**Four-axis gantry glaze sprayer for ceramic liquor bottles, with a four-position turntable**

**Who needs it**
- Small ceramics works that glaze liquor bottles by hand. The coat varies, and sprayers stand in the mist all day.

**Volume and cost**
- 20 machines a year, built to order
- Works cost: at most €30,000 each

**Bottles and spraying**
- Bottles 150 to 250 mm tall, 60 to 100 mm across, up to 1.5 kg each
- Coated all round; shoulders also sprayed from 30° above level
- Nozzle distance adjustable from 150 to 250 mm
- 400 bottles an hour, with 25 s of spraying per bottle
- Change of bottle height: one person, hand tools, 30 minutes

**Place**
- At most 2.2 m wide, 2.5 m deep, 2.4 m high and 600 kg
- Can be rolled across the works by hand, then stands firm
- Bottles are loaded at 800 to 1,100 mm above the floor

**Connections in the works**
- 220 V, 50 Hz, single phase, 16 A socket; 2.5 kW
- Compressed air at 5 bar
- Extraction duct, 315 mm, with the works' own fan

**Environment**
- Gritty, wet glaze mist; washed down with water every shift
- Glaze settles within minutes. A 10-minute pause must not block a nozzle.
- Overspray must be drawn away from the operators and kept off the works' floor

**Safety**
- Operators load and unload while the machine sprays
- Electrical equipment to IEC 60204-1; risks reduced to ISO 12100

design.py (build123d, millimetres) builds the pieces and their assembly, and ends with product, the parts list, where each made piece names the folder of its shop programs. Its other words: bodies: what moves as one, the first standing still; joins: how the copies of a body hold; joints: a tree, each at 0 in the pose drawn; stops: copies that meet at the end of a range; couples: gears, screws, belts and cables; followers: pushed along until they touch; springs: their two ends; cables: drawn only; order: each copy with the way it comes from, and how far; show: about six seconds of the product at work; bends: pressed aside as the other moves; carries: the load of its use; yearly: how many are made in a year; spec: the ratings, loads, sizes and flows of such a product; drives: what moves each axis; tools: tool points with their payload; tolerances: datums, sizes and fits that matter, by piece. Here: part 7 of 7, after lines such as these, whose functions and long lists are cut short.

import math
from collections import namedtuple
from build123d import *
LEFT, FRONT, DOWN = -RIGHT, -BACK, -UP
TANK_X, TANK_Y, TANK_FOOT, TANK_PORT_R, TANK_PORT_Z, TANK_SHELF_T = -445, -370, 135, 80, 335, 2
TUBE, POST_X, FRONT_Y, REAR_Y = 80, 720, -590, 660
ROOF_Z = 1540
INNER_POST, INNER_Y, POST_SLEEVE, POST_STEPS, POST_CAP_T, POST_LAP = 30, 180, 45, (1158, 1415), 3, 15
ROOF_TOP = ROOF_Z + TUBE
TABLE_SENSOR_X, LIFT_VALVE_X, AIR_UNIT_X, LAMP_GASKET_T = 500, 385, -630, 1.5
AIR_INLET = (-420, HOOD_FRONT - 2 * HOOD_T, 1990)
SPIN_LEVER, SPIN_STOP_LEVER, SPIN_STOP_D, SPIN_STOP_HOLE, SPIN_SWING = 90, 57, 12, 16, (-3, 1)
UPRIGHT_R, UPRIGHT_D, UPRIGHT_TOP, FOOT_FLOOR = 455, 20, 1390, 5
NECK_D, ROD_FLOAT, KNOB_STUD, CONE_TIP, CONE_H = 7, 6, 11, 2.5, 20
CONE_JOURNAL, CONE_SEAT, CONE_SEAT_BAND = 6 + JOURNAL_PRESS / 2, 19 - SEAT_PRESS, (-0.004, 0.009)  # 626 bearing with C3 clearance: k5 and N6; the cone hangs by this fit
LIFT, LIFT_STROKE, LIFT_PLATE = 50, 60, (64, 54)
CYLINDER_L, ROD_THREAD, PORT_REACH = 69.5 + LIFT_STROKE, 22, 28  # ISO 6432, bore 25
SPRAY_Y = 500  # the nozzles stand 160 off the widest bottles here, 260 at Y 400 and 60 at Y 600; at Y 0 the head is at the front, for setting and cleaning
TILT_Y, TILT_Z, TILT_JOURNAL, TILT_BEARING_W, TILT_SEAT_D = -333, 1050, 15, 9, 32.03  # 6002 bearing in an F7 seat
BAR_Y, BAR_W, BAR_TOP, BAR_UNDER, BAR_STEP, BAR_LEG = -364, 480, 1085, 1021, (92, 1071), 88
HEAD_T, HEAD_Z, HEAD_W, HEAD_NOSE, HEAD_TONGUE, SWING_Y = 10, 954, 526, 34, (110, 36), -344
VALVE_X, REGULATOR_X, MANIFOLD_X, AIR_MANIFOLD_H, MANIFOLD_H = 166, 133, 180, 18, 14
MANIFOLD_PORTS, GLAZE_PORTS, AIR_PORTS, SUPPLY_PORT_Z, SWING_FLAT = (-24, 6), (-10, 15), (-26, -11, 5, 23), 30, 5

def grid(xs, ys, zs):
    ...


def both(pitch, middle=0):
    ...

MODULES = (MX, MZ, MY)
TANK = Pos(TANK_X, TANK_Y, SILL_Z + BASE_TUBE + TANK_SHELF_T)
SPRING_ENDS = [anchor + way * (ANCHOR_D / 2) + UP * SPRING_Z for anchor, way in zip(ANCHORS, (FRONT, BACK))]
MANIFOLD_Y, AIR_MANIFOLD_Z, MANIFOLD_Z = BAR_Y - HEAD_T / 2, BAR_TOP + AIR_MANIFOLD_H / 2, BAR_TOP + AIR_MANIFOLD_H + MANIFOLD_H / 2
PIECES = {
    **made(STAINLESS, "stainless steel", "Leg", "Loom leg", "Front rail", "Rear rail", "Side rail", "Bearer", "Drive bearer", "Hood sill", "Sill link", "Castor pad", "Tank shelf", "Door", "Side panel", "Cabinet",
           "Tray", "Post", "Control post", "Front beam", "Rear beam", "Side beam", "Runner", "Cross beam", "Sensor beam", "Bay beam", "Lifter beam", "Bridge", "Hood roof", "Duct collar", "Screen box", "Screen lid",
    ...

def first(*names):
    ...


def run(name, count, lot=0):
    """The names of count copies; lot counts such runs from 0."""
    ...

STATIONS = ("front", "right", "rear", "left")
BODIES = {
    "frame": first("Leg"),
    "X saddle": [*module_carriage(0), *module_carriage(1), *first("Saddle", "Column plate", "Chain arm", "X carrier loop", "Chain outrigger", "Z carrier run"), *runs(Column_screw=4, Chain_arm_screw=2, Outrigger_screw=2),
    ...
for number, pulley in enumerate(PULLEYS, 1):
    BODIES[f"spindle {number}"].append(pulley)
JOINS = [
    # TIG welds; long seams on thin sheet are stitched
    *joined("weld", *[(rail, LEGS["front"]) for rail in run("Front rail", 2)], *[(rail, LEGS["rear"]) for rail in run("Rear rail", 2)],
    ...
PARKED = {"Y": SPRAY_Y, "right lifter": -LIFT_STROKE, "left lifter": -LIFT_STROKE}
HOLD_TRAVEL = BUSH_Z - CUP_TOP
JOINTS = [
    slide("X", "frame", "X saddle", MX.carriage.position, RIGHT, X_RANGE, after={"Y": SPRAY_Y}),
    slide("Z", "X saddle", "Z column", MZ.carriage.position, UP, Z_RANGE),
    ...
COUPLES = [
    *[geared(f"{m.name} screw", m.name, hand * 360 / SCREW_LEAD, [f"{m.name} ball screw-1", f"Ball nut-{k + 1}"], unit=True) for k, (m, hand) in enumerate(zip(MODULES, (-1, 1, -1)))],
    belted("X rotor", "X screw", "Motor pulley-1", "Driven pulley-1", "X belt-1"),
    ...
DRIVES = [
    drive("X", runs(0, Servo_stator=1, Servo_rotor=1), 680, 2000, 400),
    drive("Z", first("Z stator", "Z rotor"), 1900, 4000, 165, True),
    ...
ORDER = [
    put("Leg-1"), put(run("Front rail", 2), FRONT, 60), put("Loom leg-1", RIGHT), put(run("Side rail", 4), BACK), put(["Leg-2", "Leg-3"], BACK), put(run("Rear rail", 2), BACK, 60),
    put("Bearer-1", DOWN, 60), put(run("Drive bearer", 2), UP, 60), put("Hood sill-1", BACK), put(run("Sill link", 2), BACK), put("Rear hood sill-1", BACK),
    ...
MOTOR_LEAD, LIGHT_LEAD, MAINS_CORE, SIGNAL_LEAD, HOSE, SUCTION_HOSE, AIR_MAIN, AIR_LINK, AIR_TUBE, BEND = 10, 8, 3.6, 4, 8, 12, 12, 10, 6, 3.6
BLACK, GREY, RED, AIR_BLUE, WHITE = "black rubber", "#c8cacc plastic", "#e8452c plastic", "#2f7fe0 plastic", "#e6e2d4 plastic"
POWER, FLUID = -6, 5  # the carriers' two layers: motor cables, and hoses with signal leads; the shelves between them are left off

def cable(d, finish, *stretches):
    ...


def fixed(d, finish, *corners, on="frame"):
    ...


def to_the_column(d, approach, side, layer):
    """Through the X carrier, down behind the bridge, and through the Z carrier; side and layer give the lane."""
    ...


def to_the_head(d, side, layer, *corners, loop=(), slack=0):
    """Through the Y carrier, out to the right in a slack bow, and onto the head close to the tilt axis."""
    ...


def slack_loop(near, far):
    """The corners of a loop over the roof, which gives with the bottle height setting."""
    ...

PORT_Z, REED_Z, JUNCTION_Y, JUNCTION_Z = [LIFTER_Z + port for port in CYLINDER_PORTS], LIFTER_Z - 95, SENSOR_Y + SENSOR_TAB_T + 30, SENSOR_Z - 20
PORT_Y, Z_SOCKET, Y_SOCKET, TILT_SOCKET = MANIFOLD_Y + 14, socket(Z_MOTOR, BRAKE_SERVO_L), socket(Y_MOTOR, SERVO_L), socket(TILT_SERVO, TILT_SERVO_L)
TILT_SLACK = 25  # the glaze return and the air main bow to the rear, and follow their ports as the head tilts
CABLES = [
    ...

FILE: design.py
    # Air: inlet, service unit, stirrer, lifter valve and cylinders; a 12 x 9 main through all three carriers to the air manifolds, which loses 0.7 bar at 1000 Nl/min
    fixed(18, WHITE, Vector(AIR_INLET) + FRONT * 24, Vector(AIR_INLET) + FRONT * 70, (AIR_UNIT_X, -INNER_Y, ROOF_TOP + 40)),
    fixed(AIR_TUBE, AIR_BLUE, (AIR_UNIT_X - 15, 35 - INNER_Y, ROOF_TOP + 30), *grid([-POST_X], [780], (ROOF_TOP + 30, 640)), *grid([TANK_X - TANK_PORT_R], (780, TANK_Y), [640]), TANK.position + Vector(-TANK_PORT_R, 0, TANK_PORT_Z)),
    fixed(AIR_TUBE, AIR_BLUE, (AIR_UNIT_X + 15, 35 - INNER_Y, ROOF_TOP + 10), (AIR_UNIT_X + 15, -110, ROOF_TOP + 10), (-500, -110, ROOF_TOP + 10), (-400, -215, ROOF_TOP + 10), (422, -215, ROOF_TOP + 10), (422, -206, ROOF_Z - 22),
          (LIFT_VALVE_X + 11, -206, ROOF_Z - 22)),
    *[fixed(SIGNAL_LEAD, finish, *grid((LIFT_VALVE_X + 11, 430 - off), [off - INNER_Y], [ROOF_Z - 26]), (430 - off, -125, ROOF_Z - 26), *slack_loop((430 - off, -125), (UPRIGHT_R + 56 + off, 0)),
            *grid((UPRIGHT_R + 56 + off, UPRIGHT_R + PORT_REACH), [0], [z])) for finish, off, z in zip((AIR_BLUE, WHITE), both(10), PORT_Z)],
    *[fixed(SIGNAL_LEAD, finish, *grid((LIFT_VALVE_X + 11, 445 + off), [off - INNER_Y], [ROOF_Z - 14]), *grid([445 + off], [off - 240], (ROOF_Z - 14, ROOF_TOP + 20)),
            *grid([off - 400], (off - 240, -125), [ROOF_TOP + 20]), *slack_loop((off - 400, -125), (off - 400, 0)), *grid((off - 400, PORT_REACH - UPRIGHT_R), [0], [z])) for finish, off, z in zip((AIR_BLUE, WHITE), both(10), PORT_Z)],
    cable(AIR_MAIN, AIR_BLUE, to_the_column(AIR_MAIN, [(AIR_UNIT_X, 35 - INNER_Y, ROOF_TOP + 20), *grid((AIR_UNIT_X, 400), [450], [ROOF_TOP + 20]), *grid((400, 230), [166], [1700])], -15, FLUID),
          to_the_head(AIR_MAIN, -15, FLUID, *grid([MANIFOLD_X + AIR_PORTS[3]], (TILT_Y + 10, PORT_Y), [AIR_MANIFOLD_Z]), slack=TILT_SLACK)),

    # The cylinders' reed sensors, to the junction box of the table sensor
    fixed(SIGNAL_LEAD, BLACK, *grid([UPRIGHT_R], (-13.5, -45), [REED_Z]), (UPRIGHT_R, -45, JUNCTION_Z), *grid([TABLE_SENSOR_X - 8], (-85, JUNCTION_Y), [JUNCTION_Z])),
    fixed(SIGNAL_LEAD, BLACK, *grid([-UPRIGHT_R], (-13.5, -45), [REED_Z]), *slack_loop((-UPRIGHT_R, -45), (-UPRIGHT_R, -100)), *grid([-UPRIGHT_R], (-100, -255), [ROOF_TOP + 25]),
          *grid([TABLE_SENSOR_X + 50], (-255, -190), [ROOF_TOP + 25]), *slack_loop((TABLE_SENSOR_X + 50, -190), (TABLE_SENSOR_X + 50, JUNCTION_Y - 15)),
          *grid((TABLE_SENSOR_X + 50, TABLE_SENSOR_X + 15), [JUNCTION_Y - 15], [JUNCTION_Z])),
]

product = {
    "name": "Four-axis gantry robot for spraying glaze on bottles, with a four-position turntable",
    "yearly": 20,
    "pieces": PIECES,
    "bodies": BODIES,
    "joins": JOINS,
    "joints": JOINTS,
    "couples": COUPLES,
    "drives": DRIVES,
    "stops": [stop for k, name in enumerate(STATIONS) for stop in (
        {"joint": f"{name} hold-down", "at": -LIFT * (k % 2), "between": [f"Lift bar-{k + 1}", f"Guide bush-{5 * k + 1}"]},
        {"joint": f"{name} hold-down", "at": HOLD_TRAVEL - LIFT * (k % 2), "between": [f"Cone bearing outer-{4 * k + 1}", f"Guide bush-{5 * k + 1}"]})]
    + [{"joint": f"rod {k + 1}", "at": end, "between": [f"{piece}-{k + 1}", f"Lift bar-{k // 4 + 1}"]} for k in range(16) for end, piece in ((0, "Red knob"), (ROD_FLOAT, "Hold down rod"))]
    + [{"joint": "spin arm", "at": end, "between": first("Spin arm", "Spin stop")} for end in SPIN_SWING],
    # The hooks lift whichever rows stand at the sides; only the two rows drawn there are listed
    "followers": [{"joint": f"{name} hold-down", "between": [f"Lift plate-{2 * k + 2}", f"Lifter hook-{k + 1}"], "toward": -1} for k, name in enumerate(STATIONS[1::2])]
    + [{"joint": "spin arm", "between": ["Spin tyre-1", "Row wheel-3"], "toward": 1}],
    "springs": [{"copy": "Spin spring-1", "from": ["spin arm", list(SPRING_ENDS[0])], "to": ["frame", list(SPRING_ENDS[1])]}],
    "bends": [[f"{m.name} slot seal-1", f"Carriage-{k + 1}"] for k, m in enumerate(MODULES)],
    "tools": [{"on": "Head plate-1", "at": [0, BAR_Y - HEAD_T, TILT_Z], "payload_kg": 3}],  # filled hoses and spare capacity, on top of the 5 kg of guns, valves and swing drive that are drawn
    "carries": [{"on": run("Bottle cap", 16), "newtons": 240}],  # sixteen bottles of 1.5 kg
    "tolerances": {"Mouth cone": {"features": [{"at": [0, 0, -3], "size": list(CONE_SEAT_BAND)}]}},
    "cables": CABLES,
    "order": ORDER,
    "show": [
        {"move": {"Y": SPRAY_Y, "spin": -360}, "seconds": 1.4},
        {"move": {"Z": 180, "tilt": 35, "spin": -900, "pump": 900}, "seconds": 1.2},
        {"move": {"X": 110, "Z": 80, "tilt": 15, "swing": 18, "spin": -1440, "pump": 1800}, "seconds": 0.8},
        {"move": {"X": -110, "Z": -20, "tilt": -5, "swing": -18, "spin": -1980, "pump": 2700}, "seconds": 0.9},
        {"move": {"X": 0, "Z": 0, "tilt": 0, "swing": 0, **PARKED}, "seconds": 0.7},
        {"move": {"table": 90}, "seconds": 2},
    ],
    "spec": {"grams": 460000, "volts": 220, "watts": 2500},
}
